**Kick-off: greeting and guiding robot**

Showrooms, museums and hotel lobbies want a machine that greets visitors, gestures, talks and leads them to the right place. We will build a wheeled humanoid service robot: a complete human figure, feet included, on a driven base. Plan on 60 a year. Each customer will want house colours.

Shop staff will look after it. They can dock it and turn a key. Our visiting technician brings hand tools and must reach the fuses without lifting the robot.

Targets:
- Height 1.4 to 1.75 m. Width at most 700 mm with the arms down. It turns round in an 800 mm gap. At most 60 kg, so that two people can load it.
- It bows, waves, points and beckons, and holds 0.5 kg in each hand.
- At least 0.8 m/s indoors, over 8 mm door sills and 1 in 12 ramps. It never drives off a stair edge.
- 24 V, 80 W mean draw, 8 hours' work per charge. It recharges within 12 hours on our existing dock, which gives 29 V and 4 A through two contacts 120 mm above the floor and 70 mm apart.
- Emergency stop from full speed within 0.5 m, with no software in the chain. Raised arms must not drop on anyone.
- A 100 N push at shoulder height, from any side, must not tip it.
- It travels upright in vans. Its energy store must stay put at 5 g sideways.
- ISO 13482 is the safety guide.
- Cost: 16,000 euros a robot in parts and labour, and 20,000 euros for all tooling.

We are an ordinary robot builder with an assembly hall, an electronics bench, manual and CNC machine tools and a welding bay. Suppliers nearby offer casting, moulding, forming, additive work in metal and plastic, sheet work, gears, circuit boards and coating.

The designer's answer:

**What a tall figure does to a small base**

1. **Load cases.** I estimate wheel loads of 167 N on the front castor, 225 N on the drive wheels and 111 N behind. That is 503 N, or 51 kg. The specification states the same, and I size on it. The cases that matter are a straight, loaded arm, a bow with the arms out, the ramp, and a push at the shoulders, 1,233 mm up.

2. **Legs that don't walk.** Walking legs would need about twelve more powered joints, which the cost aim rules out, and a biped falls when the stop cuts its power. So ankle, knee and hip are only shaped as joints. A welded frame of 30 x 30 x 1.5 steel tube runs through each leg. If both legs alone took a 100 N push, each would see about 56 N m at the sole: 56,000 / 1,548 mm³ = 36 MPa, of the 235 that S235 bears. A post behind each leg, tied to it at the hip, stiffens the figure against nodding.

**Keeping the driven wheels on the floor**

3. **Two driven wheels and two castors.** A car's steering could not turn the robot on the spot in 800 mm. With all four wheels fixed to one plate, the foot of a 1 in 12 ramp would leave the driven wheels hanging 7.9 mm in the air. Springs would pitch the figure in a stop. Instead, both driven wheels and the rear castor sit on a rocker, and the body stands on the front castor and the rocker's two pivots. The rocker turns 3.9 degrees one way and 4.5 the other. An 8 mm sill asks at most about 4.1 of the 4.5, and the ramp's foot at most 3.7 of the 3.9.

4. **Hub motors.** The ramp asks 503 x sin 4.8° x 0.09 / 2 = 1.9 N m per wheel. Each 180 mm wheel gives 6 N m and has a 4 N m brake. At 640 degrees/s it runs at 1.0 m/s.

**A waist that carries the whole upper body**

5. **Bow and lean.** Two loaded arms held forward ask about 23 N m, and the upper body bowed 15 degrees about 15 more, so 38 N m in all. A shoulder drive, at 17 N m, is too weak. Two self-locking 600 N linear actuators on a gimbal give 2 x 600 x 0.036 = 43 N m at their shortest lever. Working against each other, they lean the torso. Turning is an easier job, so the waist turn shares the shoulder's drive.

**Strong shoulders, light forearms**

6. **Shoulders.** A straight arm asks 3.0 N m for the payload at 0.62 m, 6.7 for forearm and hand, and 1.8 for the upper arm: 11.5 N m. The motor gives 0.12 N m/A x 2.2 A x 100 x 0.65 = 17 N m through a strain wave reducer. Its brake could hold 0.6 x 100 = 60 N m, so the reducer, rated at 24 N m, sets the limit.

7. **Elbow, twists and neck.** The same drive at the elbow would hang about 1.35 kg of bought parts there. A hollow bus servo weighs 230 g and costs less, so cost decides too. The elbow asks about 5.7 N m of the servo's 6, which is thin; the peak is 12. Slim crossed roller bearings take the bending at the twist joints. The head nods on a 50 to 1 version that yields to a hand.

8. **Hands.** Each finger has a self-locking 87 N linear servo on a 7.5 mm crank: 0.65 N m at mid-travel and about 0.47 at the ends. It keeps its grip without power.

**Sixty robots, any colour**

9. **Shells.** There are 62 different plastic shells and hand pieces. Moulds for them would far exceed 20,000 euros, so they are sintered in PA12, mostly 2.5 mm thick, and all but the base covers are painted to order. The deck is split into a nose and four quarters to fit the powder bed. Only the visor and belly pan need forming tools.

10. **Structure.** Most flat parts are laser-cut 6061-T6 with drilled holes. Most round parts are turned. Parts whose faces must be square to each other are milled. Bent parts are 5052-H32, which takes tight bends. The chassis is one 6 mm steel plate with 16 windows to save mass.

**A day's energy and a stop without computers**

11. **Battery.** 24 V x 35 Ah x 0.9 = 756 Wh, which lasts 9.4 h at 80 W, and 8.0 h when aged to 85%. It stands low, between the legs.

12. **Stop.** The button's two contacts feed a safety relay. It opens two contactors in the joint supply and tells the wheel drive to brake. One second later it removes the wheels' torque and their brakes close.

13. **Cables.** Power rises in the left leg, and data and stop signals in the right. They pass through the hollow waist, and the arm leads run through the hollow joints, so nothing hangs outside. Plugs are keyed.

**Bought in:** reducers, motors, brakes, servos, actuators, hub wheels, castors, battery, computers, sensors, display, safety relay and contactors.

**Making**
- Weld and powder-coat leg frames and posts.
- Laser-cut plates, then drill, ream and tap them in jigs.
- Turn housings, hubs and flanges in two chuckings.
- Print, fill and paint the shells; the base covers are only dyed black.

**Assembly**
1. Fit the rocker, front castor, electronics and battery to the chassis.
2. Bolt on the legs with their crossmember, then the waist drive, leg covers and posts.
3. Wire and close the base.
4. Add the gimbal, torso frame, actuators and shoulder drives.
5. Fit the neck, then close chest and head.
6. Fit each shoulder's collar, yoke and roll drive, then hang the arm, which is built aside.
7. Zero the axes and test the stop.

**Service:** two screws open a hatch to the base's fuses and the battery's plug. Each hand comes off with four screws and one plug. Changing the battery means lifting off the centre housing, whose screws are undone from below, so the robot must stand on blocks.

**Check against the brief**
- Height: met, about 1,556 mm with the head level.
- Width: met, 628 mm over the wheels.
- Turning gap: to be checked. It is about 650 mm as modelled, but the wider base will take up more of the 800.
- Mass: met by estimate, about 51 kg; to be weighed. The wider base, the wheel and arm brakes, the lashing points and any ballast may add 9 kg at most.
- Gestures: to be tested. A deep bow is allowed only with the arms down.
- 0.5 kg per hand: to be tested, because the elbow's margin is thin. If the weighed forearm asks more than 6 N m, the elbow needs a stronger servo.
- Speed: met, 1.0 m/s on floor that the depth camera has seen, and 0.8 down ramps.
- Ramp: to be tested; torque suffices. Rocker travel suffices as modelled, but the wider base asks for more. The controller keeps the arms down there. A full stop downhill equals a tilt of 4.8 + 7.0 = 11.8 degrees; the robot tips at about 14.6 with the arms down, but at 10.1 with loaded arms forward.
- Sill: missed from rest, and to be tested with a run-up. From rest the front castor needs about 138 N, and the tyres grip with about 225 x 0.6 = 135 N, so it needs a run-up. The wider base brings this down: front castors 262 + 245 - 168 = 339 mm ahead of the rocker's pivots, not 262, need about 138 x 262 / 339 = 107 N. That start from rest must be tested too, because the pull itself takes weight off the driven wheels.
- Stair edge: to be tested. Floor sensors look down ahead of the wheels. On floor that the depth camera has not seen, speed is held to 0.5 m/s, which stops in 0.10 m.
- 24 V: met. 80 W and 8 hours: to be tested; the sums give 9.4 h new.
- Recharge: to be tested. With the robot switched off it takes 35 / 4 = about 9 h, but diodes in the charging path cost part of the dock's 29 V, so the pack may not fill completely. The charge it reaches has to be worked out; low-loss diodes may be needed.
- Dock contacts: met, 120 mm high and 70 mm apart.
- Key: met, a switch at the tail, 145 mm up.
- Stopping distance: to be tested. On the level it is 1² / (2 x 1.2) = 0.42 m. Downhill the tyres would need 503 x 0.083 + 51 x 1.2 = 103 N of grip while the stop takes weight off them, so they may skid further. Down ramps the controller keeps to 0.8 m/s, where 0.8² / (2 x 0.5) = 0.64 m/s² is enough.
- No software in the stop: missed in part. Relays alone cut the joints' supply and, a second later, the wheels' torque; in that second the wheel drive's own firmware does the braking. The relay must instead cut the torque and close the wheels' spring brakes at once: 2 x 4 / 0.09 = 89 N stops it in 51 x 1² / (2 x 89) = 0.29 m. That equals a 10 degree tilt, so it needs the wider base. Down a ramp from 0.8 m/s, at 60 kg, it takes 60 x 0.8² / (2 x (89 - 49)) = 0.48 m before the brakes' delay, so stronger wheel brakes have to be worked out.
- Raised arms: missed in part. The shoulders hold on their brakes, but an unbraked forearm sinks slowly. Elbow and arm twist need servos with a brake; the room for one in the elbow's fork and for one at the arm twist, where only 2 mm are left under the shoulder's drum, and the weight that the shoulder must then carry, have to be worked out.
- 100 N push: missed. Forwards it tips at 503 x 168 / 1,233 = 69 N at the latest, and sideways about 225 x 280 / 1,233 = 51 N already lifts a driven wheel; arms held out make it worse. Pushed backwards, the body rocks on the rocker's pivots from about 167 x 262 / 1,153 = 38 N, until a buffer stops it. The short nose with one castor is my trade-off, and I add no ballast. That can't stand: wide-set pairs of castors, front and rear, each tilting about its middle up to a stop so that both driven wheels stay down, must put each tipping edge at least 100 x 1,233 / 503 = 245 mm from the centre of gravity, even with arms out or the body rocked onto its stops. The floor sensors move out too; rocker travel, turning gap and any ballast have to be worked out.
- Battery at 5 g: met. 4.6 x 5 x 9.81 = 226 N, all on one bracket's top edge 40 mm up, gives 226 x 40 / 74 mm³ = 122 MPa in a bracket that bears 190.
- Upright in vans: not shown. Tipping at 14.6 degrees means 0.26 g, less than a van's hard braking, and the model has no lashing points. The frame needs them.
- Fuse access: met, without lifting the robot. The fuses for arms, neck and waist actuators sit in the chest, so the chest front must come off for those.
- House colours: met.
- ISO 13482: not met while the push, stop and arm misses stand. The risk assessment has to be worked out, then tested.
- Cost and tooling: not costed. Both must be priced against the 16,000 and 20,000 euros before release, with the changes above. Fixed legs, printed shells, bus servos and shared drives serve them.

**For the buyer:** the model that follows doesn't yet have the wider base, the relay-worked wheel brakes, the arm brakes or lashing points. I won't release the robot until the base, both sets of brakes and the lashing points are in and tested.

design.py (build123d, millimetres) builds the pieces and their assembly, and ends with product, the parts list, where each made piece names the folder of its shop programs. Its other words: bodies: what moves as one, the first standing still; joins: how the copies of a body hold; joints: a tree, each at 0 in the pose drawn; stops: copies that meet at the end of a range; loops: pins that close a linkage; couples: gears, screws, belts and cables; rolls: how it runs on the floor; cables: drawn only; order: each copy with the way it comes from, and how far; show: about six seconds of the product at work; along: threaded on before the wire is fixed; yearly: how many are made in a year; spec: the ratings, loads, sizes and flows of such a product; drives: what moves each axis; tools: tool points with their payload. Part 1 of 6:

FILE: design.py
"""Wheeled humanoid service robot: a figure with rigid legs on a differential-drive base. It faces -y; its left is +x."""

import math
from bisect import bisect
from collections import namedtuple
from functools import cache
from itertools import accumulate

from build123d import *


BOTH, SIDES = (1, -1), {"left": 1, "right": -1}
LEFT, RIGHT, REAR, FRONT, UP, DOWN = (1, 0, 0), (-1, 0, 0), (0, 1, 0), (0, -1, 0), (0, 0, 1), (0, 0, -1)
FAR = 400  # a cutting tool's reach past the piece
WALL = 2.5  # shells
BOND = 0.04  # play of a bearing that is set in retaining compound
PRINT_BOND, PRINT_RUN = 0.15, 0.3  # play in a printed hole of a pin that is bonded, and of one that turns
PRINT_SEAM = 0.3  # gap at each edge of a printed cover that lies in a recess
PRINT_PRESS = 0.05  # grip of a reamed hole in nylon on a servo's pin, which a punch drives out again
BOSS, SEAT = 10, 3  # a shell's screw boss, and its floor under the head
PITCH = {2: 0.4, 3: 0.5, 4: 0.7, 5: 0.8, 6: 1, 8: 1.25}  # ISO 261 coarse
CLEAR = {2: 2.2, 3: 3.4, 4: 4.5, 5: 5.5, 6: 6.6, 8: 9}  # ISO 273


def grid(us, vs):
    return [(u, v) for u in us for v in vs]


def circle(d, angles):
    return [(d / 2 * math.cos(math.radians(a)), d / 2 * math.sin(math.radians(a))) for a in angles]


def face(origin, z_dir, x_dir=None):
    return Location(Plane(origin=origin, x_dir=x_dir, z_dir=z_dir))


# Base
WHEEL_D, WHEEL_W, RIM_D, TRACK, AXLE_D = 180, 56, 136, 560, 16
AXLE_Z = WHEEL_D / 2
CASTOR_D, CASTOR_TRAIL, CASTOR_Y = {"front": 70, "rear": 60}, 22, {"front": -212, "rear": 166}
DECK_HALF, DECK_FRONT, DECK_REAR, DECK_LOW, DECK_TOP, WELL_Z = 240, -254, 200, 92, (152, 184), 132
HOUSING_HALF, HOUSING_Y, HOUSING_SEAM, HOUSING_TOP = 72, (-140, 150), 262, 300
NOSE_TOP, LIDAR_Y, LIGHT_Z, PANEL_FRONT = 209, -200, 194, DECK_FRONT + 4
CHASSIS_Z, CHASSIS_T = 102, 6
FLOOR_Z = CHASSIS_Z + CHASSIS_T
PAN_DEPTH, PAN_T = 60, 2
CASTOR_BOLTS = grid((-39, 39), (-23, 23))
BLOCK_X, BLOCK_W, BLOCK_BOLTS, AXLE_FLAT, CAP_T = 197, 26, grid((-7.5, 7.5), (-14, 14)), 6, 5  # axle blocks and their caps
ROCKER_Y, ROCKER_Z, ROCKER_PIN, ROCKER_BACK = 72, 80, (10, 45), 91  # the rocker's pivot, and the level of its axle blocks' backs
BEAM_Y, BEAM_HALF, BEAM_T, BEAM_BOLTS = 115, 18, 10, grid([0], (-10, 10))
LUG_T, LUG_BOLTS, PIVOT_BUSH = 8, (-15, 15), (18, 22, 1.5)  # the bush's seat, flange and flange thickness
LUG_X = (BLOCK_W + LUG_T) / 2 + PIVOT_BUSH[2] + 0.1
BUFFER, BUFFERS = (20, 16, 8), {"front": (BLOCK_X, 42), "rear": (143, 123)}  # base, tip and height
AXLE_NOTCH, AXLE_RISE = (179, 26), 7  # room for an axle block to rise through the chassis
AXLE_END, BLOCK_TOP = BLOCK_X - BLOCK_W / 2 - 4, CHASSIS_Z - AXLE_Z
DECK_BOSSES = {"front": [(95, -205), (160, -192), (220, -50)], "rear": [(221, 38), (190, 150), (92, 158)]}
NOSE_BOSSES, HOUSING_BOSSES = grid((-52, 52), (-232, -152)), grid((-52, 52), [-129]) + grid((-64, 64), [112])
PAN_POSTS = grid((-150, 150), (-120, 48))
LIDAR_BOLTS = grid((-20, 20), (LIDAR_Y - 20, LIDAR_Y + 20))
SONARS = {"front": [((s * 118, DECK_FRONT, 122), FRONT) for s in BOTH] + [((s * DECK_HALF, -130, 122), (s, 0, 0)) for s in BOTH],
          "rear": [((s * 102, DECK_REAR, 122), REAR) for s in BOTH]}
FLOOR_SENSORS = {"front": (90, -234, 0), "front side": (213, -118, 70), "rear side": (207, 169, 110), "rear": (72, 180, 180)}  # x, y, turned outward from straight ahead
FLOOR_SENSOR_BOLTS, FLOOR_LENS, FLOOR_AIM, DOCK_EYE_Z = (-10, 10), (0, -4, -13), 40, 152
KEY_AT = (-150, DECK_REAR, 145)
BUMPER_HOLES = [(118, DECK_FRONT, 106, 0), (152, -251, 136, 12), (222, -202, 138, 57)]  # screw holes: x, y, z, turned outward from straight ahead
CONTACT, CONTACT_X, CONTACT_Z, CONTACT_BOLTS = (44, 16, 3), 35, 120, (-13, 13)
HATCH, HATCH_Z, HATCH_BOLTS = (80, 68), 230, (-41, 41)
BATTERY, BATTERY_Y, BRACKET_X, BRACKET_YS, BRACKET_Z = (94, 176, 180), -34, 59, (-30, 30), 30
BELLY_X, BELLY_Y, CASE, CASE_BOLTS = 52, -32, (86, 112, 32), grid((-35, 35), (-62, 62))  # wheel drive and computers
CONVERTER_Y, CONVERTER_BOLTS = -212, (-42, 42)
POWER_BOARD, POWER_Z, POWER_BOLTS, MAIN_FUSE = (120, 112), 220, grid((-55, 55), (-51, 51)), (27, -25)
STAND_Y, STAND_T, STAND_BOLTS = 73, 3, grid((-26, 26), [14])
CONTACTOR, CONTACTOR_AT, CONTACTOR_BOLTS = (34, 34, 42), (27, 114), grid((-21, 21), [0])
SAFETY_RELAY, SAFETY_AT, SAFETY_BOLTS = (70, 56, 23), (-155, -82), grid((-41, 41), [0])
BOARD_T, SPACER, EAR, CASTOR_PLATE_T, MAT_T = 1.6, 6, 2.5, 4, 2
PLUG, SMALL_PLUG, PLUG_DEPTH, PORT_Z = (13, 8), (7, 5), 6, 15  # the small plug passes every hollow axis
POWER_PLUGS = {"battery": (0, -44), "feed": (27, -45), "return": (-28, 2), "charge": (48, -38), "key": (51, -4), "converter": (51, 14), "computer": (50, 31),
               "signals": (37, 47), "safety": (13, 47), "coils": (-36, 48), "waist": (-50, 22), "riser": (-50, 2), "wheels": (-50, -22)}
HUB_BUSES = ("right pitch", "right roll", "right arm", "neck", "left arm", "left roll", "left pitch")
HUB_PLUGS = {**{bus: (12.5 * (k - 3), 22) for k, bus in enumerate(HUB_BUSES)}, "plus": (6, -20), "minus": (21, -20), "signals": (-13, -22), "computer": (-32, -22), "stop": (-31, -9),
             "amplifier": (-10, -9), "left waist": (45, -5), "right waist": (-45, -5)}

# Legs, about the shin tube; skin rows are (z, x0, x1, y0, y1, fullness, widest y)
LEG_X, LEG_Y, KNEE_Z, THIGH, LEAN = 143, -10, 497, 228, 16
TUBE, TUBE_WALL, SOLE_T = 30, 1.5, 5
SOLE_Z = FLOOR_Z + SOLE_T
SOLE_BOLTS, HIP_BOLTS, HIP_SCREW = grid((-24, 24), (-33, 33)), (208, 238), 223
THIGH_AT = Pos(0, 0, KNEE_Z) * Rot(LEAN, 0, 0)
POST_Y, POST_TOP, STAY_D, STAY_Z = 110, 735, 14, 718
POST_BOLTS = grid((-24, 24), (POST_Y - 22, POST_Y + 50))
HIP_X, HIP_SPLIT, HIP_TIES = -6, -52, [(30, 748), (-36, 712)]
DRUM_AT = (100, -48, 792)  # where the inclined hip drum leaves the pelvis
SADDLE_X, SADDLE_Z = 24, {"foot": 170, "shin": 290, "knee": 412, "thigh": 100}
FOOT_ROWS = [(WELL_Z + 0.5, -50, 50, -92, 66, 3, -6), (148, -49, 49, -84, 63, 3, -6), (172, -43, 43, -56, 52, 2.6, -6), (198, -44, 44, -50, 48, 2.4, -6)]
SHIN_ROWS = [(207, -54, 54, -66, 58, 2.7, -6), (228, -58, 58, -72, 63, 2.7, -6), (300, -61, 61, -78, 72, 2.8, -6), (375, -62, 62, -80, 76, 2.8, -6),
             (450, -62, 62, -83, 74, 2.8, -6), (525, -59, 59, -83, 64, 2.8, -6)]
THIGH_ROWS = [(-56, -56, 60, -54, 52, 2.8, -8), (0, -59, 66, -58, 57, 2.8, -8), (65, -62, 65, -65, 61, 2.5, -8), (138, -63, 60, -67, 62, 2.2, -8),
              (172, -63, 55, -72, 58, 2.4, -12), (THIGH + 56, -62, 50, -77, 20, 2.6, -36)]

# Strain wave reducer, hollow unit 17, as sold
STRAIN_WAVE_HOLLOW_OD = 84  # flange diameter
STRAIN_WAVE_HOLLOW_FT = 7  # flange thickness
STRAIN_WAVE_HOLLOW_PCD = 74  # flange bolt circle
STRAIN_WAVE_HOLLOW_N = 12  # flange screws
STRAIN_WAVE_HOLLOW_HOLE = 3.5  # flange screw holes
STRAIN_WAVE_HOLLOW_BODY = 64  # body diameter below and above the flange, h7 below
STRAIN_WAVE_HOLLOW_DEPTH = 28.5  # body below the seat
STRAIN_WAVE_HOLLOW_OUTZ = 20  # output face above the seat
STRAIN_WAVE_HOLLOW_L = 56.5  # length of the hollow shaft, which is the length over all
STRAIN_WAVE_HOLLOW_BORE = 19  # free bore for cables
STRAIN_WAVE_HOLLOW_SHAFT = 24  # shaft diameter at the output
STRAIN_WAVE_HOLLOW_OUTD = 54  # output face diameter
STRAIN_WAVE_HOLLOW_OPCD = 40  # output bolt circle
STRAIN_WAVE_HOLLOW_ON = 12  # output threads
STRAIN_WAVE_HOLLOW_OM = 3  # output thread
STRAIN_WAVE_HOLLOW_IND = 32  # input end diameter, h7
STRAIN_WAVE_HOLLOW_IPCD = 25.5  # input bolt circle
STRAIN_WAVE_HOLLOW_IM = 3  # input threads, six, for a pulley or rotor

# Joint module: the output face is z = 0, the module lies below it
REDUCER_D, REDUCER_PILOT, REDUCER_SEAT, REDUCER_FLANGE, RATIO = STRAIN_WAVE_HOLLOW_OD, STRAIN_WAVE_HOLLOW_BODY, -STRAIN_WAVE_HOLLOW_OUTZ, STRAIN_WAVE_HOLLOW_FT, 100
MODULE_D, MODULE_SEAT, STATOR_Z, BRAKE_Z, COVER_Z, MODULE_END = 68, -35, -56.5, -72, -83, -97.5
INPUT_Z, DRIVER_SPACER, DRIVER_D, DRIVER_FLAT = -55.5, 3, 57, 25
DRIVER_Z = COVER_Z - DRIVER_SPACER
DRIVER_PLUG_X, MOTOR_PLUG_X, DRIVER_CAPACITOR = 21, -18.5, (13, -18)
ENCODER_D, ENCODER_T, READER_R, READER_GAP = 29, 1.5, 11.25, 1.3  # a ring on each side of the board, 0.4 over its reader
SHAFT_END, SHAFT_BORE, SHAFT_FLATS, SHAFT_SCREW_Z, SHAFT_COUNTERBORE = DRIVER_Z + READER_GAP + 0.5, 16.5, 31, -76.5, 5.8
RING_SEAT = DRIVER_Z + READER_GAP + ENCODER_T
FLANGE_BOLTS = circle(STRAIN_WAVE_HOLLOW_PCD, range(0, 360, 90))
MOUNT_BOLTS = circle(STRAIN_WAVE_HOLLOW_PCD, [a for a in range(0, 360, 30) if a % 90])
OUTPUT_BOLTS, INPUT_BOLTS = circle(STRAIN_WAVE_HOLLOW_OPCD, range(0, 360, 60)), circle(STRAIN_WAVE_HOLLOW_IPCD, range(0, 360, 120))
COVER_BOLTS, DRIVER_BOLTS = circle(64, range(45, 360, 90)), circle(50, (90, 270))
COVER_FLOOR, COVER_T, COVER_NOTCH = -91.2, 3, (15, 12, -87, 5)  # a notch over each plug: from this radius, half width, floor, corners
CABLE_TUBE_D, CABLE_TUBE_BORE, CABLE_TUBE_Z, LOCK_Z, LOCKS = 15, 13, (COVER_FLOOR - 5, 8), 4.5, {"waist": 90, "pitch": 30, "roll": 270}

# Bus servo and twist stage: the servo's output face is z = 0, its case lies above it
SERVO_D, SERVO_L, SERVO_TORQUE = 58, 38, {"Servo": (6, 12), "Tilt servo": (2, 4)}  # rated and peak N m; the head nods with 24 N at the chin, 49 at peak
SERVO_BOLTS, HORN_BOLTS = circle(51, range(45, 360, 90)), circle(22, range(45, 360, 90))
RING_D, HUB_TOP, HUB_FACE, TWIST_BEARING = 98, -11, -16, (30, 41, 5)
LINK_BOLTS, LINK_DOWEL = grid([-42], (-11, 11)) + grid([-22], (-29, 29)), -36
SHIM_T, PLATE_T = 1, 6  # a hinge's fork is this much wider than its servo; the shim is picked, in steps of 0.05, to slide into the gap that is left
HINGE_DROP, HINGE_SCREW, PLATE_X, CHEEK_X = 75, 34, ((SERVO_L + SHIM_T) / 2, (SERVO_L + SHIM_T) / 2 + PLATE_T), (32, 40)
PLATE_MID = sum(PLATE_X) / 2
STAGE_BOLTS, HUB_BOLTS = grid((-36, 36), (-12, 12)), grid((-PLATE_MID, PLATE_MID), (-12, 12))
PIN_BORE, PIN_FLANGE, PIN_BOLTS, THIN_BEARING = 27, 43, circle(35, range(0, 360, 90)), (30, 42, 7)  # the idler pin is wide open, for the plug and lead in the servo's back
NOD, NOD_STOP = 20, (4, 18, 26)  # the head's tilt each way, which the controller cuts to 12 over a shoulder; the pins that stop it, and their radius

# Pelvis and torso, about the waist axis
TORSO_Y, WAIST_Z, GIMBAL_Z, TORSO_Z, SHOULDER_Z, NECK_Z = -40, 905, 952, 1004, 1233, 1299
TORSO = Pos(0, TORSO_Y, 0)
CROSS_TOP, CROSS_T, CROSS_HALF, CROSS_R, CROSS_SLOPE, CROSS_FLAT, CROSS_LOW = WAIST_Z + MODULE_SEAT, 6, 46, 9, 60, 62, 686
PELVIS_SCREWS, PELVIS_TIES = (-34, 34), [(116, 856), (-116, 856), (0, 756)]
WAIST_D, WAIST_HUB_D, WAIST_HOLE, WAIST_COVER_BOLTS = 140, 100, 68, circle(88, range(45, 360, 90))
GIMBAL_GAP, WAIST_LUG, WAIST_LUG_BOLTS, WAIST_CHEEK_T, WAIST_CHEEK_BOLTS = 33, (21, 12), (-13, 13), 10, (-26, 0, 26)  # half the gap of each fork; a lug's half width and thickness
WAIST_LUG_Y, WAIST_CHEEK_X = GIMBAL_GAP + WAIST_LUG[1] / 2, GIMBAL_GAP + WAIST_CHEEK_T / 2
TRUNNION, TRUNNION_FLANGE, TRUNNION_BOLTS = (16, 25), (38, 3), circle(28, range(0, 360, 60))
GIMBAL_BUSH, GIMBAL_PLAY, GIMBAL_CROSS_T = (18, 24, 1, 12), 0.2, 26  # a bush's seat, flange, flange thickness and length
BOW, SIDE_LEAN = (-10, 15), (-7, 7)
BALL, EYE, WAIST_HORN = (14, 10, 15), (22, 6), 60  # a rod end's ball, its neck and its width; the eye round it; half the span of the rear lug
ROD_FOOT, ROD_HEAD = (WAIST_HORN + BALL[2] / 2, WAIST_LUG_Y, GIMBAL_Z), (90, 36.5, 1192)  # the left actuator's two balls
ROD_ENDS = {side: [Vector(s * x, y, z) for x, y, z in (ROD_FOOT, ROD_HEAD)] for side, s in SIDES.items()}
ACTUATOR_ROD, ACTUATOR_BODY, ACTUATOR_NOSE = (8, 120), (28, 34, 136), (16, 176)  # diameters, and lengths from the eyes
WAIST_DRIVES = {"waist bow": (43, 65, 17), "waist lean": (78, 117, 10)}  # two actuators of 600 N, 900 at peak, and 12 mm/s, on levers of 36 and 65 at least
PITCH_X, ARM_X, COLLAR_X, COLLAR_D, COLLAR_BOLT = 158, 232, 134, 136, 50
FRAME_T, FRAME_Y, SPINE_T = 8, 44, 4
SIDE_X = PITCH_X + MODULE_SEAT
FLOOR_TONGUE, SIDE_TONGUE = 24, 10  # half widths of the tongues that the spines sit on
SPINE_BOLTS = grid((-48, -33, 33, 48), [TORSO_Z + 4]) + grid((4 - SIDE_X, SIDE_X - 4), (SHOULDER_Z - 26, SHOULDER_Z + 26)) + grid((-36, 36), [NECK_Z - 4])
CHEST_SCREWS, CHEST_TIES = grid((-52, 52), (1022, 1262)), grid((-100, 100), [1060]) + grid((-72, 72), [1300])
CHEST_HOLE = 3.6  # ISO 273 coarse, for screws that lie far apart in a printed shell
WINDOW_Z, WINDOW_Y, WINDOW, BEZEL, LENSES = 1231, -128, (86, 17), (104, 31), (-22, 0, 22)
CAMERA_BOLTS, CAMERA_STAND, COMPUTER_Z = (-22.5, 22.5), 50, 1105
HUB_BOARD, HUB_Z, HUB_BOARD_BOLTS = (104, 64), 1130, grid((-47, 47), (-27, 27))
AMPLIFIER, AMPLIFIER_Z, AMPLIFIER_BOLTS = (56, 36, 16), 1090, grid((-34, 34), [0])
SPEAKERS, SPEAKER_BOLTS, STOP_AT, STOP_PAD = [(-30, 1062), (30, 1062)], [(-17, -17), (17, 17)], (0, 104, 1195), 6.5
PELVIS_SEAM, CHEST_SEAM = 886, 1030
PELVIS_ROWS = [(738, -58, 58, -72, 52, 2.6, -14), (760, -96, 96, -102, 76, 2.6, -14), (800, -130, 130, -126, 95, 2.6, -14), (846, -144, 144, -134, 102, 2.6, -14),
               (874, -135, 135, -124, 98, 2.6, -14), (892, -121, 121, -103, 90, 2.6, -14), (903, -102, 102, -86, 80, 2.5, -14)]
CHEST_ROWS = [(987, -84, 84, -88, 72, (2.7, 3), -12), (1010, -99, 99, -108, 83, (2.4, 3), -12), (1060, -115, 115, -125, 95, (2.2, 2.9), -12),
              (1130, -126, 126, -134, 102, (2.3, 2.8), -12), (1190, -132, 132, -133, 102, (2.6, 2.8), -12), (1240, -131, 131, -123, 98, 2.9, -12),
              (1281, -126, 126, -103, 85, 3, -12), (1308, -110, 110, -76, 68, 3, -12), (1321, -78, 78, -47, 52, 2.8, -12)]

# Head, about the tilt axis; skin rows are (y, x0, x1, z0, z1, fullness, widest z)
TILT_Z, NECK_COLLAR = NECK_Z - HUB_FACE + HINGE_DROP, 80
FACE_Y, FACE_Z, VISOR = -100, 58, (206, 166)
VISOR_SHEET, VISOR_T = 2, 1.8  # before and after forming
VISOR_CROWN = [(0.1, 15.9, 1), (0.25, 15.4, 3), (0.4, 14.3, 5), (0.55, 12.7, 8), (0.68, 10.7, 11), (0.79, 8.4, 14), (0.87, 6.3, 18), (0.93, 4.1, 25), (0.97, 2.1, 33),
               (1.002, -0.2, 41), (1.03, -2.8, 48), (1.055, -5.6, 53)]  # share of the outline, height over the rim, slope
CARRIER_X, CARRIER_Y, CARRIER_ZS, PANEL_T = (32, 38), (-88, 70), (44, 80), 3
HEAD_TIES, DISPLAY_BOLTS, MIC_AT = grid((-104, 104), (FACE_Z - 38, FACE_Z + 38)), grid((-78.5, 78.5), (FACE_Z - 57.5, FACE_Z + 57.5)), (-40, 146)
DISPLAY_BACK = 9  # its controller stands through the plate
HEAD_ROWS = [(FACE_Y, -114, 114, -36, 152, 3, FACE_Z), (-86, -122, 122, -36.5, 159, 2.9, FACE_Z), (-58, -126, 126, -36.5, 165, 2.8, FACE_Z),
             (-10, -125, 125, -36, 166, 2.7, FACE_Z), (28, -121, 121, -35, 161, 2.6, FACE_Z), (108, -115, 115, -30, 153, 2.5, FACE_Z)]

# Arm, hanging from the shoulder's centre
ROLL_Y, LINK_T, TWIST_Z, WRIST_Z, CUFF_Z, HAND_Z = -41, 8, -88, -282, -408, -519
ELBOW_Z = TWIST_Z + HUB_FACE - HINGE_DROP
ROLL_FACE = face((0, ROLL_Y, 0), FRONT, RIGHT)
YOKE_T, YOKE_R, YOKE_NECK, YOKE_BOLTS, FLANGE_T = 12, 43, 28, (-21, 21), 12
YOKE_FOOT = PITCH_X + FLANGE_T - ARM_X
CAP_R, CAP_SCREWS, FORK_SCREWS, SLEEVE_SCREW, ELBOW_TIES = 41, grid((-17.5, 17.5), (-34, -80)), (-205, -250), -328, grid((-13, 13), [-34.5])
CUFF_BOLTS, HAND_BOARD, HAND_BOARD_Z, HAND_BOARD_BOLTS = grid((-28, 28), (-PLATE_MID, PLATE_MID)), (40, 62), -370, grid([4], (-27, 27))
HAND_PLUG, WRIST_PLUG, PALM_PLUG = (-12, 24), (14, -27), (-11, -25)  # the lower two lie just inside the sleeve's mouth
BEND_Z, WRIST_FORK, WRIST_EAR = CUFF_Z - 42, (17, 25), (8, 16.8)
WRIST_BEND, WRIST_PIVOT_D, WRIST_CRANK, WRIST_TAIL, WRIST_PUSHER = 30, 8, 25, (31, 108), (14, 16, 64)  # the servo's tail pin is given from the pivot
UPPER_ARM_TIES = [(41, -80), (-41, -80)]
UPPER_ARM_ROWS = [(-96, -53, 53, -55, 53, (2, 2.3), -4), (-50, -53, 53, -59, 53, (2.1, 2.5), -10), (52, -52, 52, -62, 40, (2.4, 2.6), -22)]
ELBOW_ROWS = [(-41, -31, 31, -41, 41, 5, 3), (24, -31, 31, -41, 41, 5, 3), (43, -31.5, 31.5, -41, 41, 4.5, 3), (54, -37, 37, -43, 43, 3, 3),
              (65, -49, 49, -50, 50, 2.1, 3), (72, -51, 51, -51, 51, 2, 3)]

# Left hand, from the wrist face; its palm looks toward -x
SPIGOT_D, SPIGOT_L, SPIGOT_SCREW = 38, 14, 7
PALM_BOARD, PALM_BOARD_Z, PALM_BOARD_BOLTS = (36, 12), SPIGOT_L + 3, grid([0], (-14.5, 14.5))  # a ring on the spigot gathers the servos' leads into one
PALM_INLET, SERVO_PLUGS = (-12, 0), [(7, -11), (12.5, -3.6), (12.5, 3.6), (7, 11), (-7, 11), (-7, -11)]
KNUCKLE_Z, PHALANX, FINGER_W = -101, 40, 16
FINGERS = {"index": -29.25, "middle": -9.75, "ring": 9.75, "little": 29.25}
FINGER_TRAVEL, CRANK, LINK_ROOT, LINK_TIP, PUSHER, PUSHER_Z = 85, 7.5, (-5.5, 5.5), (5.5, 5.5), (11, 12, 46), 17
FINGER_LINK = math.hypot(LINK_TIP[0] - LINK_ROOT[0], LINK_TIP[1] - PHALANX - LINK_ROOT[1])
TAIL, PUSHER_SWING = (6.5, 60), 1  # the pin that the finger servos swing on, from the knuckle, and their room to swing
BACK_X, BACK_SCREWS = TAIL[0] + PUSHER[0] / 2 + PUSHER_SWING, [(-19.5, -72), (19.5, -72), (0, -48)]
FLAP_TOP, FLAP_BEVEL = -37, 2  # the hand back's side flap, and the bevel of the palm's corner that leaves it a wall there
THUMB_AT, THUMB_REACH, THUMB_L, MICRO = (-13, -22, -38), 30, 66, (22, 11, 16)
THUMB_JOINT, THUMB_HORN, HORN_L, MICRO_SCREW = (THUMB_REACH, -10.5, 15), 8, 3.5, (11, 10, 8)  # a servo's screw: along the case, under its face, head's seat
FINGER_AXLES = {"Knuckle axle": (3, 82, (0, 0), 41.5), "Link axle": (2, 82, LINK_ROOT, 41.5), "Servo axle": (2, 77, TAIL, 38.5)}  # d, length, from the knuckle, mouth
PALM_ROWS = [(-107, -13, 14, -44, 44, 6, 2), (-85, -17, 17, -44, 44, 5, 2), (-55, -23, 19, -44, 43, 4, 2), (-32, -24, 20, -41, 40, 3.6, 2), (0, -25, 24, -29, 29, 2.3, 2)]

HEAD_PAN, HEAD_TILT, ARM_PITCH, ARM_ROLL, FINGER_CURL, THUMB_DROP = 4, 9, 4, 3, 8, 55
WRIST_TURN, THUMB_SWING = {"left": 0, "right": 22}, {"left": 20, "right": 22}


# ---------------------------------------------------------------- sketches and features

def outline(corners):
    """A face through corners (u, v), or (u, v, radius) where they are rounded."""
    points, runs = [Vector(c[0], c[1]) for c in corners], []
    for k, (c, p) in enumerate(zip(corners, points)):
        if len(c) < 3:
            runs.append([p])
            continue
        a, b = (points[k - 1] - p).normalized(), (points[(k + 1) % len(points)] - p).normalized()
        half = math.acos(a.dot(b)) / 2
        runs.append([p + a * (c[2] / math.tan(half)), p + (a + b).normalized() * (c[2] / math.sin(half) - c[2]), p + b * (c[2] / math.tan(half))])
    edges = []
    for run, following in zip(runs, runs[1:] + runs[:1]):
        if len(run) == 3:
            edges.append(Edge.make_three_point_arc(*run))
        if (following[0] - run[-1]).length > 1e-6:
            edges.append(Edge.make_line(run[-1], following[0]))
    return Face(Wire(edges))


def frame(u0, u1, v0, v1, r=0):
    return [(u, v, r) if r else (u, v) for u, v in ((u0, v0), (u1, v0), (u1, v1), (u0, v1))]


def slot(size, u=0, v=0):
    return frame(u - size[0] / 2, u + size[0] / 2, v - size[1] / 2, v + size[1] / 2, min(size) / 2)


def paired(corners):
    """One side of an outline, and its mirror image."""
    return corners + [(-c[0], *c[1:]) for c in reversed(corners)]


def prism(corners, axis, a, b):
    """An outline extruded from a to b along "x" (corners are y, z), "y" (x, z) or "z" (x, y)."""
    plane, way = {"x": (Plane.YZ.offset(a), LEFT), "y": (Plane.XZ.offset(-a), REAR), "z": (Plane.XY.offset(a), UP)}[axis]
    with BuildPart() as p:
        extrude(plane * outline(corners), b - a, dir=way)
    return p.part.solid()


def turned(profile, at=Location()):
    """A profile of (radius, z) revolved about z."""
    with BuildPart() as p:
        revolve(Plane.XZ * outline(profile), Axis.Z)
    return at * p.part.solid()


def ring(outer, inner, z0, z1):
    return turned(frame(inner / 2, outer / 2, z0, z1))


def block(x0, x1, y0, y1, z0, z1):
    return Solid.make_box(abs(x1 - x0), abs(y1 - y0), abs(z1 - z0), Plane((min(x0, x1), min(y0, y1), min(z0, z1))))


def rod(d, at, way, length, start=0):
    return Solid.make_cylinder(d / 2, length - start, Plane(Vector(at) + Vector(way).normalized() * start, z_dir=way))


def cut(*tools):
    add(list(tools), mode=Mode.SUBTRACT)


def keep(tool):
    add(tool, mode=Mode.INTERSECT)


def other_hand(part):
    with BuildPart() as p:
        add(part)
        mirror(about=Plane.YZ, mode=Mode.REPLACE)
    return p.part


Drilling = namedtuple("Drilling", "d at way depth tap tap_depth sink ream", defaults=(0, 0, 0, False))


def clear(m, at, way, depth, sunk=False):
    """A clearance hole; sunk: countersunk for ISO 10642."""
    return Drilling(CLEAR[m], at, way, depth, sink=round(2.24 * m + 0.05, 1) * sunk)


def tapped(m, at, way, depth, blind=True):
    return Drilling(round(m - PITCH[m], 2), at, way, depth + 3 * PITCH[m] * blind, m, depth)


def reamed(d, at, way, depth):
    return Drilling(d, at, way, depth, ream=True)


def drill(holes):
    cut(*[rod(h.d, h.at, h.way, h.depth) for h in holes if h.depth > h.tap_depth],
        *[rod(h.tap, h.at, h.way, h.tap_depth) for h in holes if h.tap],
        *[Solid.make_cone(h.sink / 2, h.d / 4, h.sink / 2 - h.d / 4, Plane(h.at, z_dir=h.way)) for h in holes if h.sink])


# ---------------------------------------------------------------- sculpted bodies

UPRIGHT = Plane((0, 0, 0), x_dir=UP, z_dir=REAR)
FORE_AFT = Plane((0, 0, 0), x_dir=REAR, z_dir=UP)


def section(x, y0, y1, z0, z1, n, mid):
    """The outline across X at x: y0 to y1 wide at height mid, z0 to z1 high. n: 2 an ellipse, 6 nearly square; (above, below) if they differ."""
    y, half, edges = (y0 + y1) / 2, (y1 - y0) / 2, []
    for high, power in zip((z1 - mid, z0 - mid), n if isinstance(n, tuple) else (n, n)):
        turns = [k * math.pi / 400 for k in range(401)]
        fine = [(x, y + half * math.copysign(abs(math.cos(t)) ** (2 / power), math.cos(t)), mid + high * round(math.sin(t), 12) ** (2 / power)) for t in turns]
        run = [0, *accumulate(map(math.dist, fine, fine[1:]))]
        spots = [(bisect(run, s := run[-1] * k / 12) - 1, s) for k in range(1, 12)]
        between = [Vector(fine[i]) + (Vector(fine[i + 1]) - Vector(fine[i])) * ((s - run[i]) / (run[i + 1] - run[i])) for i, s in spots]
        ways = [Vector(0, 0, math.copysign(run[-1] / 12, way * high)) for way in BOTH]
        edges.append(Edge.make_spline([Vector(fine[0]), *between, Vector(fine[-1])], ways, parameters=list(range(13)), scale=False))
    return Wire(edges)


def rounded(row, depth, how):
    """Rows that close an end over depth: a "dome", a fuller "cap", a "barrel" about y, or "flat" with an edge of that radius."""
    x, y0, y1, z0, z1, n, mid = row
    y, out = (y0 + y1) / 2, []
    for f in (0.12, 0.2, 0.3, 0.4, 0.5, 0.6, 0.7, 0.8, 0.87, 0.93, 0.97, 0.99, 1):
        fy, fz = {"dome": (f, f), "cap": (f, f ** 0.6), "barrel": (1, f), "flat": (1, 1)}[how]
        edge = abs(depth) * (1 - f) * (how == "flat")
        out.append((x + depth * (1 - math.sqrt(1 - f * f)), y + (y0 - y) * fy + edge, y + (y1 - y) * fy - edge,
                    mid + (z0 - mid) * fz + edge, mid + (z1 - mid) * fz - edge, n, mid))
    return out


def even(rows, count=22):
    """Rows at even steps, on curves that pass through the given ones and never overshoot them."""
    flat = [(*r[:5], *(r[5] if isinstance(r[5], tuple) else (r[5], r[5])), r[6]) for r in rows]
    steps = [math.hypot(b[0] - a[0], max(abs(v - u) for u, v in zip(a[1:5], b[1:5]))) for a, b in zip(flat, flat[1:])]
    rates = [[(v - u) / h for u, v in zip(a, b)] for a, b, h in zip(flat, flat[1:], steps)]
    slopes = [rates[0], *([2 * p * q / (p + q) if p * q > 0 else 0 for p, q in zip(a, b)] for a, b in zip(rates, rates[1:])), rates[-1]]
    out = []
    for i in range(count):
        s, k = i * sum(steps) / (count - 1), 0
        while k < len(steps) - 1 and s > steps[k]:
            s, k = s - steps[k], k + 1
        t, h = s / steps[k], steps[k]
        r = [(1 + 2 * t) * (1 - t) ** 2 * a + t * (1 - t) ** 2 * h * p + t * t * (3 - 2 * t) * b + t * t * (t - 1) * h * q
             for a, b, p, q in zip(flat[k], flat[k + 1], slopes[k], slopes[k + 1])]
        out.append((*r[:5], (r[5], r[6]), r[7]))
    return out


def skin(rows, wall=0.0, start=None, end=None, at=UPRIGHT):
    """A smooth solid through rows, or with wall the room inside it. start, end: (depth, how) closes that end, square if depth is 0; None leaves it open."""
    if wall:
        near = [(rows[max(k - 1, 0)], rows[min(k + 1, len(rows) - 1)]) for k in range(len(rows))]
        rows = [(r[0], *(r[i] + wall * math.hypot(1, (b[i] - a[i]) / (b[0] - a[0])) * (1 if i % 2 else -1) for i in range(1, 5)), *r[5:]) for r, (a, b) in zip(rows, near)]
    for way, how in ((1, start), (-1, end)):
        first, *rest = rows[::way]
        first = (first[0] + way * (wall if how else -bool(wall)), *first[1:])
        rows = ((rounded(first, way * (how[0] - wall), how[1]) if how and how[0] else [first]) + rest)[::way]
    return Solid.make_loft([at * section(*r) for r in even(rows)], ruled=bool(wall))


def groove(rows, z, y1=FAR):
    """A seam line round a skin, as far back as y1."""
    return block(-FAR, FAR, -FAR, y1, z - 0.8, z + 0.8) - skin(rows, 0.9)


def oval(size, y0, y1):
    """A slab with the outline of the face."""
    rim = FORE_AFT * section(y0, -size[0] / 2, size[0] / 2, FACE_Z - size[1] / 2, FACE_Z + size[1] / 2, 3, FACE_Z)
    return Solid.extrude(Face(rim), (0, y1 - y0, 0))


def seat(at, way, reach=150, hole=CLEAR[3]):
    """The hole and counterbore in a boss that stands on the frame at this point."""
    return turned([(0, -0.5), (hole / 2, -0.5), (hole / 2, SEAT), (3.2, SEAT), (3.2, reach), (0, reach)], face(at, way))


def tie(x, z, y=0, way=REAR):
    """The way of a 2.9 tapping screw from one half shell into the other."""
    return turned([(0, -9), (1.15, -9), (1.15, -0.4), (1.7, -0.4), (1.7, SEAT), (3.2, SEAT), (3.2, 150), (0, 150)], face((x, y, z), way))


def lug(x, z):
    """A tie's boss, on the side wall."""
    s = math.copysign(1, x)
    return prism([(x - 5 * s, z - 5, 4.9), (x + 70 * s, z - 5), (x + 70 * s, z + 5), (x - 5 * s, z + 5, 4.9)], "y", -12, 6)


def half(shell, which, y=0, at=Location()):
    """The front or the rear of a shell."""
    with BuildPart() as p:
        add(shell)
        cut(at * block(-FAR, FAR, y, FAR if which == "front" else -FAR, -2 * FAR, 4 * FAR))
    return p.part


# ---------------------------------------------------------------- head shells

@cache
def head_shell():
    form, mounts = dict(end=(62, "dome"), at=FORE_AFT), [(s * sum(CARRIER_X) / 2, CARRIER_Y[1], z) for s, z in grid(BOTH, CARRIER_ZS)]
    with BuildPart() as p:
        add(skin(HEAD_ROWS, **form))
        cut(skin(HEAD_ROWS, WALL, **form).cut(*[lug(*t) for t in HEAD_TIES], *[rod(BOSS, m, REAR, 60) for m in mounts]))
        cut(prism(frame(-32, 32, -53, 53, 8), "z", -60, -15), *[tie(*t) for t in HEAD_TIES], *[seat(m, REAR) for m in mounts])
        cut(*[rod(2.5, (x, y + MIC_AT[0], MIC_AT[1]), UP, 40) for x, y in circle(50, range(45, 360, 90))])  # microphone ports
        cut(rod(4, (0, 9, 3), LEFT, 150, -150))  # screw holes low on the cheeks
    return p.part


def make_head_front():
    return half(head_shell(), "front")


def make_head_rear():
    return half(head_shell(), "rear")


def make_visor_rim():
    with BuildPart() as p:
        add(oval((VISOR[0] + 21, VISOR[1] + 21), FACE_Y - 4, FACE_Y))
        cut(oval((VISOR[0] + 0.6, VISOR[1] + 0.6), FACE_Y - 5, FACE_Y + 1))
        cut(oval((VISOR[0] + 14, VISOR[1] + 14), FACE_Y - 5, FACE_Y - 2.5) - oval((VISOR[0] + 9, VISOR[1] + 9), FACE_Y - 6, FACE_Y))
    return p.part


def make_face_mask():
    with BuildPart() as p:
        add(oval((VISOR[0] + 14, VISOR[1] + 14), FACE_Y, FACE_Y + 7))
        cut(oval((VISOR[0] + 10, VISOR[1] + 10), FACE_Y + 2, FACE_Y + 8))
        cut(prism(frame(-77, 77, FACE_Z - 43, FACE_Z + 43, 2), "y", FACE_Y, FACE_Y + 2))  # 7 inch panel, active area 154 x 86
        cut(rod(9, (0, FACE_Y, FACE_Z + 60), REAR, 2))
    return p.part


def visor_dome(sunk=0):
    """The visor's crown, with its edge turned down; it runs on past the rim, where it is trimmed."""
    rows = []
    for f, high, slope in VISOR_CROWN:
        w, h = [size / 2 * f - sunk * math.sin(math.radians(slope)) for size in VISOR]
        rows.append((FACE_Y - high + sunk * math.cos(math.radians(slope)), -w, w, FACE_Z - h, FACE_Z + h, 2 + f, FACE_Z))
    return Solid.make_loft([FORE_AFT * section(*r) for r in rows])


def make_visor():
    with BuildPart() as p:
        add(visor_dome())
        cut(block(-FAR, FAR, FACE_Y - 2 * BOND, FAR, -FAR, FAR))
        cut(visor_dome(VISOR_T))
    return p.part


def make_neck_cover():
    """One of two halves, about the tilt axis. Its collar lies flush in the top of the chest."""
    low, mounts = CHEST_ROWS[-1][0] - TILT_Z - 1.5, [(s * PLATE_MID, -18, -HINGE_SCREW) for s in BOTH]
    with BuildPart() as p:
        add(prism(frame(-29, 29, -24, 24, 8), "z", low, -29.5))
        add(turned([(0, low), (NECK_COLLAR / 2, low), (NECK_COLLAR / 2, low + 1.5), (32, low + 3.5), (0, low + 3.5)]))
        cut(block(-PLATE_X[1] - PRINT_RUN, PLATE_X[1] + PRINT_RUN, -18, FAR, -FAR, 0), block(-17, 17, -21.5, 0, -FAR, 0), block(-FAR, FAR, 0, FAR, -FAR, 0), *[seat(m, FRONT) for m in mounts])
    return p.part


# ---------------------------------------------------------------- torso shells

@cache
def chest_shell():
    shoulder, mounts = (0, 0, SHOULDER_Z), [(x, FRAME_Y + SPINE_T, z) for x, z in CHEST_SCREWS]
    with BuildPart() as room:
        add(skin(CHEST_ROWS, WALL, end=(0, "flat")))
        add(rod(COLLAR_D - 2 * WALL, shoulder, LEFT, COLLAR_X + 1, -COLLAR_X - 1))
        cut(*[lug(*t) for t in CHEST_TIES[:2]], *[block(x - 5, x + 5, -12, 6, z - 5, z + 40) for x, z in CHEST_TIES[2:]],
            *[rod(BOSS, m, REAR, 80) for m in mounts], rod(44, STOP_AT, REAR, 10, -STOP_PAD))
    with BuildPart() as p:
        add(skin(CHEST_ROWS, end=(0, "flat")))
        cut(groove(CHEST_ROWS, CHEST_SEAM, -60))
        add([rod(COLLAR_D, shoulder, LEFT, COLLAR_X, -COLLAR_X), rod(40, STOP_AT, FRONT, 10)])
        cut(room.part)
        cut(rod(22.3, STOP_AT, FRONT, 12), Pos(*STOP_AT) * block(-1.6, 1.6, -12, 1, 0, 13))  # keyed hole, IEC 60947-5-1
        cut(rod(NECK_COLLAR + 2, (0, 0, NECK_Z), UP, 60), prism(slot(BEZEL, 0, WINDOW_Z), "y", -FAR, -100),
            *[tie(*t) for t in CHEST_TIES], *[seat(m, REAR, hole=CHEST_HOLE) for m in mounts], *[rod(4, (0, -50, z), LEFT, 150, -150) for z in (1014, 1108, 1128, 1148)],
            *[rod(4, (s * 114, -40, 1272), FRONT, 60) for s in BOTH], *[rod(18, foot, head - foot, 70) for foot, head in ROD_ENDS.values()],
            *[block(x - 16, x + 16, 70, FAR, z + k - 1.5, z + k + 1.5) for x, z in SPEAKERS for k in (-12, -4, 4, 12)])  # sound and air slots
    return p.part


def chest_trim_zone(s):
    return prism([(s * 99, 1340), (s * 84, 1212, 30), (s * 140, 1152), (s * 140, 1340)], "y", -FAR, 1)


@cache
def chest_face():
    return half(chest_shell(), "front")


def make_chest_front():
    with BuildPart() as p:
        add(chest_face())
        cut(*map(chest_trim_zone, BOTH))
    return p.part


def make_chest_rear():
    return half(chest_shell(), "rear")


@cache
def make_left_chest_trim():
    with BuildPart() as p:
        add(chest_face())
        keep(chest_trim_zone(1))
    return p.part


def make_right_chest_trim():
    return other_hand(make_left_chest_trim())


def make_window_bezel():
    with BuildPart() as p:
        add(prism(slot((BEZEL[0] - 0.2, BEZEL[1] - 0.2)), "y", 0, 14))
        fillet(p.faces().sort_by(Axis.Y)[0].edges(), 2.5)
        cut(prism(slot((WINDOW[0] + 0.4, WINDOW[1] + 0.4)), "y", 0, 3), prism(slot((WINDOW[0] - 4, WINDOW[1] - 4)), "y", 0, 14),
            prism(slot((92, 27)), "y", 4.2, 14))  # room for the depth camera
    return p.part


def make_shoulder_collar():
    """About the pitch module's output."""
    low, r, mounts = COLLAR_X - PITCH_X + 0.3, COLLAR_D / 2, [(0, s * COLLAR_BOLT, MODULE_SEAT) for s in BOTH]
    with BuildPart() as p:
        add(turned([(r, low), (r, -8, 6), (48, -4), (46, -1), (33, -1), (33, -6), (48, -6.5), (r - 5, -10), (r - WALL, -13), (r - WALL, low)]))
        add([rod(BOSS, m, UP, 29.5) for m in mounts])
        cut(*[seat(m, UP) for m in mounts])
    return p.part


def make_waist_cover():
    """The round plate on the pelvis: it laps over the waist hub, and the lugs stand through it."""
    r, top, (half, thick) = WAIST_D / 2, LINK_T + WALL, WAIST_LUG
    with BuildPart() as p:
        add(turned([(25, LINK_T), (r - WALL, LINK_T), (r - WALL, 1), (r, 1), (r, top - 2), (r - 2, top), (25, top)]))
        cut(*[block(-half - PRINT_RUN, half + PRINT_RUN, s * (GIMBAL_GAP - PRINT_RUN), s * (GIMBAL_GAP + thick + PRINT_RUN), 0, top) for s in BOTH],
            Rot(0, 0, LOCKS["waist"]) * rod(4, (0, 0, LOCK_Z), LEFT, r + 1))
        drill([clear(3, (x, y, top), DOWN, WALL) for x, y in WAIST_COVER_BOLTS])
    return p.part


def drum_face(s):
    """The pelvis's slanted underside; z points down the hip drum."""
    return face((s * DRUM_AT[0], DRUM_AT[1] - TORSO_Y, DRUM_AT[2]), (s, 0, -1), REAR)


def under_pelvis(s, inset):
    return drum_face(s) * block(-FAR, FAR, -FAR, FAR, -inset, FAR)

@cache
def pelvis_shell():
    shut, mounts = dict(start=(0, "flat"), end=(0, "flat")), [(x, CROSS_HALF, CROSS_TOP - CROSS_T / 2) for x in PELVIS_SCREWS]

    def notch(inset):
        return prism(paired([(28 + inset, 890 - inset), (48 + inset, 915)]), "y", -FAR, -72 + inset)

    with BuildPart() as room:
        add(skin(PELVIS_ROWS, WALL, **shut))
        cut(*[under_pelvis(s, WALL) for s in BOTH], notch(WALL))
        cut(*[lug(*t) for t in PELVIS_TIES[:2]], block(-5, 5, -12, 6, 730, PELVIS_TIES[2][1] + 5), *[rod(BOSS, m, REAR, 80) for m in mounts])
    with BuildPart() as p:
        add(skin(PELVIS_ROWS, **shut))
        cut(groove(PELVIS_ROWS, PELVIS_SEAM))
        cut(*[under_pelvis(s, 0) for s in BOTH], notch(0))
        cut(room.part)
        cut(rod(WAIST_HOLE, (0, 0, WAIST_Z), DOWN, 10), *[drum_face(s) * rod(100, (0, 0, 1), DOWN, 5) for s in BOTH],
            *[prism(frame(-42, -26, 866, 880, 3), "x", s * 100, s * 150) for s in BOTH],  # vents
            *[rod(3.5, (s * 19, -90, 775), FRONT, 40) for s in BOTH],  # screw holes
            *[tie(*t) for t in PELVIS_TIES], *[seat(m, REAR) for m in mounts])
    return p.part


@cache
def pelvis_face():
    return half(pelvis_shell(), "front")


def pelvis_trim_zone(s):
    return prism([(s * 30, 730), (s * 42, 764, 20), (s * 86, 808, 150), (s * 150, 848), (s * 150, 730)], "y", -FAR, 1)


def make_pelvis_front():
    with BuildPart() as p:
        add(pelvis_face())
        cut(*map(pelvis_trim_zone, BOTH))
    return p.part


def make_pelvis_rear():
    return half(pelvis_shell(), "rear")


@cache
def make_left_pelvis_trim():
    with BuildPart() as p:
        add(pelvis_face())
        keep(pelvis_trim_zone(1))
    return p.part


def make_right_pelvis_trim():
    return other_hand(make_left_pelvis_trim())


# ---------------------------------------------------------------- leg shells, drawn for the left leg

HIP_AT = THIGH_AT * face((HIP_X, 0, THIGH), FRONT, LEFT)


def saddle(z):
    """A rib round the leg tube: one column screws the rear shell to the tube, two tie the front shell to the rear."""
    return [block(-SADDLE_X, SADDLE_X, -18, 18, z - 12, z + 12), rod(9, (0, 0, z), REAR, 120), *[rod(9, (s * SADDLE_X, 0, z), REAR, 120, -120) for s in BOTH]]


def saddle_cuts(z):
    return [block(-TUBE / 2 - 0.3, TUBE / 2 + 0.3, -TUBE / 2 - 0.3, TUBE / 2, z - 13, z + 13), seat((0, TUBE / 2, z), REAR), *[tie(s * SADDLE_X, z) for s in BOTH]]


@cache
def hip_shell():
    drum = face((DRUM_AT[0] - LEG_X, DRUM_AT[1] - LEG_Y, DRUM_AT[2]), (1, 0, -1), REAR)
    mount = ((0, -TUBE / 2, HIP_SCREW), FRONT)
    with BuildPart() as room:
        add(turned([(0, 0), (52, 0), (52, 21), (57.5, 23), (57.5, 70), (52.5, 89), (39, 102.5), (20, 107.5), (0, 107.5)], drum))
        add(turned([(0, -53.5), (39, -53.5), (44.5, -48), (44.5, 38.5), (0, 38.5)], HIP_AT))
        cut(THIGH_AT * rod(BOSS, *mount, 60), *[rod(9, (x, 0, z), REAR, 60, -160) for x, z in HIP_TIES])
    with BuildPart() as p:
        add(turned([(0, 0.6), (58, 0.6), (58, 13), (55, 13), (55, 18), (60, 20), (60, 110, 40), (0, 110)], drum))
        add(turned([(0, -56), (49, -56, 10), (49, 29), (47, 29), (47, 41), (0, 41)], HIP_AT))
        cut(room.part)
        cut(drum * (prism(frame(3, 36, 25, 56, 3), "x", -70, 0) - rod(117.6, (0, 0, 0), UP, 70)))  # the panel in the drum's front
        cut(*[drum * Rot(0, 0, a) * block(57, 60, -1, 1, 3, 11) for a in range(120, 241, 12)])  # grooves in its ring
        cut(THIGH_AT * block(-16, 16, -16, 16, 160, 200), THIGH_AT * seat(*mount), *[tie(x, z, HIP_SPLIT) for x, z in HIP_TIES])
    return p.part


def make_hip_ring():
    with BuildPart() as p:
        add(turned([(47.1, 29.2), (57, 29.2), (57, 40), (56, 41), (47.1, 41)], Rot(0, 0, -90)))
        cut(block(-FAR, FAR, -FAR, -12, 0, FAR))
    return p.part


@cache
def thigh_shell():
    form, edge = dict(end=(56, "cap")), SHIN_ROWS[-1][0] + 4

    def below(z, inset):
        lobe = THIGH_AT * prism([(inset - 44, 90), (inset - 44, inset - 50, 44 - inset), (66 - inset, inset - 50, 56 - inset), (66 - inset, 90)], "x", 23 + inset, 90)
        return block(-100, 100, -150, 150, 380, z) - lobe

    with BuildPart() as room:
        add(THIGH_AT * skin(THIGH_ROWS, WALL, **form))
        cut(below(edge - 1, WALL), *[THIGH_AT * s for s in saddle(SADDLE_Z["thigh"])])
    with BuildPart() as p:
        add(THIGH_AT * skin(THIGH_ROWS, **form))
        z, x0, x1, y0, y1, n, mid = THIGH_ROWS[3]
        waist = Solid.extrude(Face(UPRIGHT * section(z - 2, x0 + 1, x1 - 1, y0 + 1, y1 - 1, n, mid)), (0, 0, 4))
        cut(THIGH_AT * (block(-90, 90, -90, 90, z - 0.8, z + 0.8) - waist))  # ring seam
        cut(room.part)
        cut(below(edge, 0), prism([(-100, 500), (-16, 500), (-16, 562, 12), (-100, 572)], "y", -150, 150))
        cut(THIGH_AT * prism([(-42, 320), (-42, 174, 16), (100, 174), (100, 320)], "x", -100, 100))
        cut(*[THIGH_AT * s for s in saddle_cuts(SADDLE_Z["thigh"])], *[THIGH_AT * rod(4, (HIP_X + x, -50, z), FRONT, 40) for x, z in grid((-29, 29), (196, 209))],
            *[THIGH_AT * rod(4, (-40, -22, z), RIGHT, 40) for z in (124, 154)])
    return p.part


@cache
def calf_shell():
    form, knee = dict(end=(32, "flat")), face((0, 8, KNEE_Z), RIGHT, DOWN)
    with BuildPart() as room:
        add(skin(SHIN_ROWS, WALL, **form))
        add(turned([(0, 22.5), (49.5, 22.5), (49.5, 48), (45, 52.5), (0, 52.5)], knee))
        cut(*saddle(SADDLE_Z["shin"]), *saddle(SADDLE_Z["knee"]))
    with BuildPart() as p:
        add(skin(SHIN_ROWS, **form))
        add(turned([(0, 20), (52, 20), (52, 55, 8), (0, 55)], knee))
        cut(room.part)
        cut(*saddle_cuts(SADDLE_Z["shin"]), *saddle_cuts(SADDLE_Z["knee"]), block(-16, 30, -27, 12, 505, 560),
            prism([(-66, 560), (-38, 441, 44), (120, 441), (120, 560)], "x", 19, 100))
    return p.part


def shin_zone():
    return prism([(-120, 150), (-120, 352), (-36, 352, 22), (-10, 371, 22), (120, 371), (120, 150)], "x", -100, 100)


@cache
def shin_shell():
    with BuildPart() as p:
        add(calf_shell())
        keep(shin_zone())
    return p.part


@cache
def knee_shell():
    with BuildPart() as p:
        add(calf_shell())
        cut(Pos(0, 0, 0.5) * shin_zone())
    return p.part


@cache
def foot_shell():
    with BuildPart() as p:
        add(skin(FOOT_ROWS))
        add([prism([(-78, 140), (-76, 166, 8), (-58, 192, 8), (-30, 192), (-30, 140)], "x", x - 3, x + 3) for x in (-12, 12)])  # instep ribs
        cut(skin(FOOT_ROWS, WALL).cut(*saddle(SADDLE_Z["foot"])))
        cut(*saddle_cuts(SADDLE_Z["foot"]), *[rod(4, (x, -32, z), FRONT, 50) for x, z in ((-25, 181), (0, 175), (25, 181))])
    return p.part


def make_ankle_ring():
    """One of two halves."""
    low = FOOT_ROWS[-1][0]
    with BuildPart() as p:
        add(prism(frame(-50, 50, -58, 58, 44), "z", low, SHIN_ROWS[0][0] - 0.5))
        cut(prism(frame(-39, 39, -43, 43, 36), "z", low, FAR), prism(frame(-47, 47, -55, 55, 41), "z", low + WALL, FAR), block(-FAR, FAR, 0, FAR, 0, FAR))
    return p.part


@cache
def make_left_hip_front():
    return half(hip_shell(), "front", HIP_SPLIT)


@cache
def make_left_hip_rear():
    with BuildPart() as p:
        add(half(hip_shell(), "rear", HIP_SPLIT))
        cut(rod(STAY_D + 1, (0, HIP_SPLIT, STAY_Z), REAR, 150))
    return p.part


@cache
def make_left_thigh_front():
    return half(thigh_shell(), "front", at=THIGH_AT)


@cache
def make_left_thigh_rear():
    return half(thigh_shell(), "rear", at=THIGH_AT)


@cache
def make_left_knee_front():
    return half(knee_shell(), "front")


@cache
def make_left_knee_rear():
    return half(knee_shell(), "rear")


def make_right_hip_front():
    return other_hand(make_left_hip_front())


def make_right_hip_rear():
    return other_hand(make_left_hip_rear())


def make_right_thigh_front():
    return other_hand(make_left_thigh_front())


def make_right_thigh_rear():
    return other_hand(make_left_thigh_rear())


def make_right_knee_front():
    return other_hand(make_left_knee_front())


def make_right_knee_rear():
    return other_hand(make_left_knee_rear())


def make_shin_front():
    return half(shin_shell(), "front")


def make_shin_rear():
    return half(shin_shell(), "rear")


def make_foot_front():
    return half(foot_shell(), "front")


def make_foot_rear():
    return half(foot_shell(), "rear")


# ---------------------------------------------------------------- base covers

def deck_plan(inset, tail=0):
    return paired([(DECK_HALF - inset, DECK_FRONT + inset, 112 - inset), (DECK_HALF - inset, DECK_REAR - inset + tail, 70 - inset)])


def deck_body(inset):
    """The bumper rim round its foot well, and the nose that carries the lidar."""
    rise = (DECK_TOP[1] - DECK_TOP[0]) / (DECK_REAR - DECK_FRONT)
    with BuildPart() as nose:
        add(prism(paired([(67 - inset, 104 + inset), (67 - inset, 152 - inset / 8, 30), (59 - inset, NOSE_TOP - inset, 22 - inset)]), "y", DECK_FRONT - 1 + inset, -120))
        fillet(nose.faces().sort_by(Axis.Y)[0].edges().sort_by(Axis.Z)[1:], 12 - inset)
    with BuildPart() as p:
        add(prism(deck_plan(inset), "z", DECK_LOW - inset, 250))
        split(bisect_by=Plane((0, DECK_FRONT, DECK_TOP[0] - inset), z_dir=(0, -rise, 1)), keep=Keep.BOTTOM)
        cut(prism(paired([(208 + inset, DECK_FRONT + 32 - inset, 80 + inset), (208 + inset, 172 + inset, 40 + inset)]), "z", WELL_Z - inset, 250))
        top = p.faces().sort_by(Axis.Z)[-1]
        fillet(top.edges(), 13 - inset)
        add(nose.part)
        cut(prism(paired([(38 + inset, DECK_FRONT - 2), (29 + inset / 2, PANEL_FRONT + inset, 6 + inset)]), "z", 0, 250))
    return p.part


@cache
def deck_shell():
    bosses = [(s * x, y) for s in BOTH for x, y in DECK_BOSSES["front"] + DECK_BOSSES["rear"]] + NOSE_BOSSES
    with BuildPart() as p:
        add(deck_body(0))
        cut(deck_body(WALL).cut(*[rod(BOSS, (x, y, FLOOR_Z), UP, 120) for x, y in bosses]))
        cut(*[rod(2.3, (x, y, FLOOR_Z), UP, 11) for x, y in bosses], *[rod(16.2, at, way, 1, -6) for at, way in SONARS["front"] + SONARS["rear"]],
            prism(frame(-HOUSING_HALF - 0.4, HOUSING_HALF + 0.4, HOUSING_Y[0] - 0.4, HOUSING_Y[1] + 0.4, 24), "z", FLOOR_Z + 5, FAR),
            prism(slot((AXLE_D + 6, AXLE_D + 6 + 2 * AXLE_RISE), 0, AXLE_Z), "x", -FAR, FAR),
            *[block(s * LEG_X - 16.5, s * LEG_X + 16.5, LEG_Y - 17, 170, WELL_Z - 5, WELL_Z + 1) for s in BOTH],
            *[prism(slot((26, 3), x, z + 14), "y", y - 1, y + 4) for (x, y, z), way in SONARS["front"] if way == FRONT])
        cut(*[Pos(s * x, y, z) * Rot(0, 0, s * turn) * rod(4, (0, 0, 0), FRONT, 6, -8) for s in BOTH for x, y, z, turn in BUMPER_HOLES])
    return p.part


# The deck is parted into a nose and four quarters that fit the powder bed
def nose_zone():
    return block(-HOUSING_HALF + 1, HOUSING_HALF - 1, -FAR, -60, 0, FAR)


@cache
def make_left_front_deck():
    with BuildPart() as p:
        add(deck_shell())
        keep(block(HOUSING_HALF - 0.7, FAR, -FAR, -0.15, 0, FAR))
    return p.part


def contact_outline(margin):
    w, h = CONTACT[0] / 2 + margin, CONTACT[1] / 2 + margin
    return prism(frame(CONTACT_X - w, CONTACT_X + w, CONTACT_Z - h, CONTACT_Z + h, 3 + margin), "y", DECK_REAR, DECK_REAR + 2.5)


@cache
def make_left_rear_deck():
    with BuildPart() as p:
        add(deck_shell())
        keep(block(0.15, FAR, 0.15, FAR, 0, FAR))
        add(contact_outline(2.5) - contact_outline(0.2))  # a rim takes the dock's knocks
        cut(rod(10.2, (CONTACT_X, DECK_REAR, DOCK_EYE_Z), FRONT, 6), *[rod(CLEAR[3], (CONTACT_X + x, DECK_REAR, CONTACT_Z), FRONT, 6) for x in CONTACT_BOLTS])
    return p.part


def make_right_front_deck():
    return other_hand(make_left_front_deck())


def make_right_rear_deck():
    with BuildPart() as p:
        add(other_hand(make_left_rear_deck()))
        cut(rod(16.2, KEY_AT, FRONT, 6))
    return p.part


def make_nose():
    panel = "y", PANEL_FRONT, PANEL_FRONT + 5
    with BuildPart() as p:
        add(deck_shell())
        keep(nose_zone())
        cut(prism(frame(-13.1, 13.1, LIGHT_Z - 5.1, LIGHT_Z + 5.1, 2), *panel), prism(slot((44, 4), 0, 130), *panel))
        cut(rod(14, (0, LIDAR_Y, NOSE_TOP), DOWN, 5), *[rod(CLEAR[3], (x, y, NOSE_TOP), DOWN, 5) for x, y in LIDAR_BOLTS])
    return p.part
